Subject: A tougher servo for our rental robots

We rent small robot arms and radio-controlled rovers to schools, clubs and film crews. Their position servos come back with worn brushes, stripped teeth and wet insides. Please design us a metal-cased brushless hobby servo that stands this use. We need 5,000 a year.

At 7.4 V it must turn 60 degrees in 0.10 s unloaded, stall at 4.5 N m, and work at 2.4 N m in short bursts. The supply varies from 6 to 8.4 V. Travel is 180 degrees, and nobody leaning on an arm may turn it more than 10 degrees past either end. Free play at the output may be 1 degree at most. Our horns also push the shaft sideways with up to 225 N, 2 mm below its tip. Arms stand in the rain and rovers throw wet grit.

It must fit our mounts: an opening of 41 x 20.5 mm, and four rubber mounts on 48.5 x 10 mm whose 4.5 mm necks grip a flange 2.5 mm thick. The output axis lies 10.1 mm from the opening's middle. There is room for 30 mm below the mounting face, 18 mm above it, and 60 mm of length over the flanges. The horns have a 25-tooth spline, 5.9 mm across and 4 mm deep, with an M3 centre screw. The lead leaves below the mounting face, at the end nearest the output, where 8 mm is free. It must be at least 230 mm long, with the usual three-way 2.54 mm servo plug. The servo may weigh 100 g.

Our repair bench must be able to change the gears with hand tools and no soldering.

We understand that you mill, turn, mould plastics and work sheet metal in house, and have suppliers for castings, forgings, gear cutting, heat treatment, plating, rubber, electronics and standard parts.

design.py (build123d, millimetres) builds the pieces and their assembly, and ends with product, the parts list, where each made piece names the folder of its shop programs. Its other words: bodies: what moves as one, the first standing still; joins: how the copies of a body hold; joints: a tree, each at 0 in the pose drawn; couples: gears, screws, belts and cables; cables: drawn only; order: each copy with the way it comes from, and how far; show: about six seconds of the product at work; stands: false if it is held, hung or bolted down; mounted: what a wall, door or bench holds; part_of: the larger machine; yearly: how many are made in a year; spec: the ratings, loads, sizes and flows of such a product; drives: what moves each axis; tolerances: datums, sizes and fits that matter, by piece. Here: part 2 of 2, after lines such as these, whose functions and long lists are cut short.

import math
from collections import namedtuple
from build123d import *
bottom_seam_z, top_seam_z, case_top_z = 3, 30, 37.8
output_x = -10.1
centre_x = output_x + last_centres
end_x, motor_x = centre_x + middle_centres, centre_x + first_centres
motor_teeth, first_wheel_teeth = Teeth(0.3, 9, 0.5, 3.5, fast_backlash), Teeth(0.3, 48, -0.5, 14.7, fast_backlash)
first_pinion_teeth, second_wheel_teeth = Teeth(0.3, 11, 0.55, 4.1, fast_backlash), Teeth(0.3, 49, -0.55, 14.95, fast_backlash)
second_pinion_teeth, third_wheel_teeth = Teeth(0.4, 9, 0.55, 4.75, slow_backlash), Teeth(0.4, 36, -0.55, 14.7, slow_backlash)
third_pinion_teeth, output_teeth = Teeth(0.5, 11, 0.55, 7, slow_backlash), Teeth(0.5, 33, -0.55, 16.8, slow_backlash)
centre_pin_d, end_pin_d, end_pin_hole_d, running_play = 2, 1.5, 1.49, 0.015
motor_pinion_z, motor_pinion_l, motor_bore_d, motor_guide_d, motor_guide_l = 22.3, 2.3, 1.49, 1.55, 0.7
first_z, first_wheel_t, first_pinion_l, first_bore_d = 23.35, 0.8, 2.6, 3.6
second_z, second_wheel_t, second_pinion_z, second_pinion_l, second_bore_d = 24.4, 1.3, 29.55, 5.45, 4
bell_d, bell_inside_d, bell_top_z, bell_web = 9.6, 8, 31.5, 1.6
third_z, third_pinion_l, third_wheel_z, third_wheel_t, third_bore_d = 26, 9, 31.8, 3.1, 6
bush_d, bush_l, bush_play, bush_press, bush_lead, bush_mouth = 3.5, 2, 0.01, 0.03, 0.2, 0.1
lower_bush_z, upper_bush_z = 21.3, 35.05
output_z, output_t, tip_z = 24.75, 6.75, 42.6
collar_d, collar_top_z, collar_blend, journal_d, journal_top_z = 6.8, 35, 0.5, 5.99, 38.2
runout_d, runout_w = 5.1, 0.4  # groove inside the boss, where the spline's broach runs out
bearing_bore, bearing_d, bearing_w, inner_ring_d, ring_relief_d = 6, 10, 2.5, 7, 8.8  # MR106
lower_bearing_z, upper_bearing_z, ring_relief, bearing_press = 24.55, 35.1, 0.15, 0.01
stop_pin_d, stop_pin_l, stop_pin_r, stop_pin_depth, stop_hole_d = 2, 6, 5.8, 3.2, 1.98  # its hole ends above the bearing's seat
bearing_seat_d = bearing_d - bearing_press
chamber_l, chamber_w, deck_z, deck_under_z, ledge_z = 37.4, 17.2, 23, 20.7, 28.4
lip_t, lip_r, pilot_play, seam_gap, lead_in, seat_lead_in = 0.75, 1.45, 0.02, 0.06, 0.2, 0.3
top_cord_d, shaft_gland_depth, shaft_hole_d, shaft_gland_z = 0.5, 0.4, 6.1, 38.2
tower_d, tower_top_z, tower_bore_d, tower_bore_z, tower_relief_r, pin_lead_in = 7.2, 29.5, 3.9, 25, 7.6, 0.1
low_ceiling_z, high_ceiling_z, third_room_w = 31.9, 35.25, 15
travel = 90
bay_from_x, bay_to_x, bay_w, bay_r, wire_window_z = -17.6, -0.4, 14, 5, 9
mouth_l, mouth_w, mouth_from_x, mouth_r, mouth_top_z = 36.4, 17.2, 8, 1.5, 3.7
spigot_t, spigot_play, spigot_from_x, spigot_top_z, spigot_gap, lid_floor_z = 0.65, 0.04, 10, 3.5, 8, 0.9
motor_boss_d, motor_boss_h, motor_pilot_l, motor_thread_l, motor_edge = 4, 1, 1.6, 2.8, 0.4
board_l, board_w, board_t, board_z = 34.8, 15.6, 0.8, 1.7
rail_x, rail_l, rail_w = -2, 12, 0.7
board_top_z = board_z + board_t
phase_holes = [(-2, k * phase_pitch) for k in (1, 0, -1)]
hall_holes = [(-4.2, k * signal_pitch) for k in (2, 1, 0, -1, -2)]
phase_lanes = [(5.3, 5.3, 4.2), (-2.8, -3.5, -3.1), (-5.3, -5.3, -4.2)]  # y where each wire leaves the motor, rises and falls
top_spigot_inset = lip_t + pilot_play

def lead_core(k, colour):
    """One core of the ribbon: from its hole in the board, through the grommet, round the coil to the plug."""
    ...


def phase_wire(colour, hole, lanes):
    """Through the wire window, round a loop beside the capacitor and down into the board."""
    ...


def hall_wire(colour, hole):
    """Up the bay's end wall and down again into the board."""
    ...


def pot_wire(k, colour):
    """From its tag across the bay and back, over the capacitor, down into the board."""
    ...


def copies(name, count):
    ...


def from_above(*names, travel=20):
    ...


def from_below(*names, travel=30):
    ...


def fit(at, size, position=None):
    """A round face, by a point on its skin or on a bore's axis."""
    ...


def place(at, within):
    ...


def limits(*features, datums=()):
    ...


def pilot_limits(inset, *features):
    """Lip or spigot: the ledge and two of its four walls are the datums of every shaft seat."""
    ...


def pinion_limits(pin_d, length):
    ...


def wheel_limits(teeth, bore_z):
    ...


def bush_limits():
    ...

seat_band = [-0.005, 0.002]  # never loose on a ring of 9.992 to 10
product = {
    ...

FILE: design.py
    # Rails: VBAT, 6 to 8.4 V (7.4 rated), 10.9 A at most, from the receiver by the lead's red and brown cores to J1.
    #        +5V, 50 mA, from regulator U2, for the controller, the current amplifier, the Hall sensors and the potentiometer.
    # Command: the orange core to J1.3, into the comparator of controller U1, so that pulses of 3.3 V and 5 V both count.
    # Motor: bridge Q1 to Q6 with gate drivers U3 to U5, by three phase wires from J2. Hall sensors: five wires to J3, into U1.
    # Interlock: diodes D3 to D5 hold a phase's low switch off while its high switch is on, also when a sagging supply locks the drivers out.
    # Potentiometer: three wires to J4, its wiper into U1's converter.
    # Protection: shunt R13 with amplifier U6, and thermistor R14 between motor and bridge, both into U1's converter.
    # U1's firmware, which closes the loop, limits the current and turns it down when the output is blocked, the motor hot or the plug too long over its rating, is left out
    # It has no brake, fuse, fan or stop button: cutting the supply stops it.
    # The three lead cores are one ribbon; the stripped ends of all wires, soldered in the board's holes and trimmed to 0.3, are left off
    "cables": [
        *[lead_core(k, colour) for k, colour in enumerate(("#7a3a30", "#d8232a", "#f08a24"))],
        *[phase_wire(*each) for each in zip(("yellow", "red", "blue"), phase_holes, phase_lanes)],
        *[hall_wire(*each) for each in zip(("red", "yellow", "green", "blue", "black"), hall_holes)],
        *[pot_wire(k, colour) for k, colour in enumerate(("black", "white", "red"))],
    ],
    "order": [
        {"put": ["Middle case-1"]},
        from_above("Pin bush-1", "End pin-1"),
        {"group": "motor", "steps": [{"put": ["Motor stator-1", "Motor rotor-1"]}, from_above("Motor pinion-1")]},
        from_below("@motor"),
        from_above(*copies("Motor screw", 2)),
        from_below("Potentiometer-1", "Potentiometer shaft-1", travel=35),
        from_below(*copies("Potentiometer screw", 2)),
        from_above("Centre pin-1"),  # both pins, the bushes' faces and the tower's top are greased
        {"group": "first gear", "steps": [{"put": ["First wheel-1"]}, from_above("First pinion-1")]},
        from_above("@first gear"),
        {"group": "second gear", "steps": [{"put": ["Second wheel-1"]}, from_above("Second pinion-1")]},
        from_above("@second gear"),
        {"group": "output", "steps": [
            {"put": ["Output gear-1"]},
            from_above("Stop pin-1"),
            from_below("Sensor coupling-1", travel=15),
            from_below("Bearing outer ring-1", "Bearing inner ring-1", travel=15),
        ]},
        from_above("@output"),
        {"group": "third gear", "steps": [{"put": ["Third pinion-1"]}, from_above("Third wheel-1")]},
        from_above("@third gear"),  # then all four meshes are greased
        {"group": "top cover", "steps": [
            {"put": ["Top cover-1"]},
            from_below("Shaft O-ring-1", "Pin bush-2", "End bush-1", travel=15),
            from_below("Bearing outer ring-2", "Bearing inner ring-2", travel=15),
            from_below("Top O-ring-1", travel=10),  # both O-rings go in greased
        ]},
        from_above("@top cover"),
        from_above(*copies("Top screw", 4), *copies("Side screw", 2)),
        from_below("Grommet-1", travel=15),
        from_above("Plug-1"),  # it comes crimped on the lead, whose other end is threaded through the grommet first
        {"group": "bottom cover", "steps": [
            {"put": ["Bottom cover-1"]},
            from_above("Thermal pad-1", "Bottom O-ring-1", travel=10),
            from_above("Control board-1", travel=10),  # its wires are soldered first, beside the case
        ]},
        from_below("@bottom cover", travel=15),
        from_below(*copies("Bottom screw", 4), travel=15),
    ],
    "show": [
        {"move": {"output": travel}, "seconds": 1.2},
        {"move": {"output": -travel}, "seconds": 2.2},
        {"move": {"output": travel / 3}, "seconds": 1.6},
        {"move": {"output": 0}, "seconds": 1},
    ],
    "tolerances": {
        "Middle case": pilot_limits(
            lip_t,
            fit((output_x - journal_d / 2, 0, lower_bearing_z + 1), [-0.014, 0], 0.03),
            fit((centre_x, 0, deck_z - 1), "H7", 0.03),
            fit((end_x, 0, tower_top_z - 1), "H6", 0.03),
            fit((motor_x, 0, deck_under_z + motor_boss_h / 2), "H7", 0.04),
            place((output_x - (journal_d + collar_d) / 4, 0, lower_bearing_z), 0.02),
            place((centre_x, 0, lower_bush_z), 0.02),
            place((end_x + end_pin_d, 0, tower_top_z), 0.02),
            place((end_x, chamber_w / 2, deck_z + 1), 0.05),  # the chamber's whole wall
            place((rail_x, (bay_w + rail_w) / 2, board_top_z), 0.04),
            fit((mouth_l / 2, 0, (bottom_seam_z + mouth_top_z) / 2), "H9", 0.04),
        ),
        "Top cover": pilot_limits(
            top_spigot_inset,
            fit((output_x - bearing_seat_d / 2, 0, upper_bearing_z + 1), seat_band, 0.03),
            *[fit((x, 0, upper_bush_z + 1), "H7", 0.03) for x in (centre_x, end_x)],
            place((output_x - (ring_relief_d + bearing_d) / 4, 0, upper_bearing_z + bearing_w), 0.02),
            place((output_x - (bearing_bore + shaft_gland_depth) / 2, 0, shaft_gland_z), 0.05),
            *[place((x, 0, upper_bush_z + bush_l), 0.02) for x in (centre_x, end_x)],
            place((end_x - 1, chamber_w / 2, low_ceiling_z - 1), 0.05),  # the whole walls of both gear rooms
            place((end_x - 1, third_room_w / 2, high_ceiling_z - 1), 0.05),
        ),
        "Bottom cover": limits(
            fit((mouth_l / 2 - spigot_play, 0, bottom_seam_z), "h9", 0.04),
            fit((mouth_l / 2 - spigot_play - spigot_t, 0, board_z), "H9", 0.06),
            place((0, 0, lid_floor_z), 0.04),
        ),
        "Output gear": limits(
            fit((bearing_seat_d / 2, 0, 1), seat_band),
            fit((output_teeth.tip_d / 2, 0, 1), "h9"),
            fit((journal_d / 2, 0, upper_bearing_z + 1 - output_z), "h6", 0.02),
            fit((stop_pin_r, 0, output_t - 1), "H7"),
            place(((journal_d + collar_d) / 4, 0, collar_top_z - output_z), 0.02),
            place(((runout_d + journal_d) / 4, 0, journal_top_z - output_z), 0.05),
            datums=[((ring_relief_d + bearing_d) / 4, 0, lower_bearing_z + bearing_w - output_z), (bearing_seat_d / 2, 0, 1)],
        ),
        "Third pinion": pinion_limits(centre_pin_d, third_pinion_l),
        "Second pinion": pinion_limits(end_pin_d, second_pinion_l),
        "First pinion": pinion_limits(centre_pin_d, first_pinion_l),
        "Third wheel": wheel_limits(third_wheel_teeth, third_wheel_t / 2),
        "Second wheel": wheel_limits(second_wheel_teeth, bell_top_z - second_z - bell_web / 2),
        "First wheel": wheel_limits(first_wheel_teeth, first_wheel_t / 2),
        "Motor pinion": limits(fit((0, 0, motor_pinion_l - 1), [-0.005, 0])),  # 0.004 to 0.015 tight on the motor's h6 shaft
        "Pin bush": bush_limits(),
        "End bush": bush_limits(),
    },
    "spec": {
        "grams": 90,
        "volts": 7.4,
        "loads": [{"joint": "output", "newton_metres": 4.5}, {"on": "Output gear-1", "newtons": 225, "way": [0, 1, 0], "at": [output_x, 0, tip_z - 2]}],
    },
}
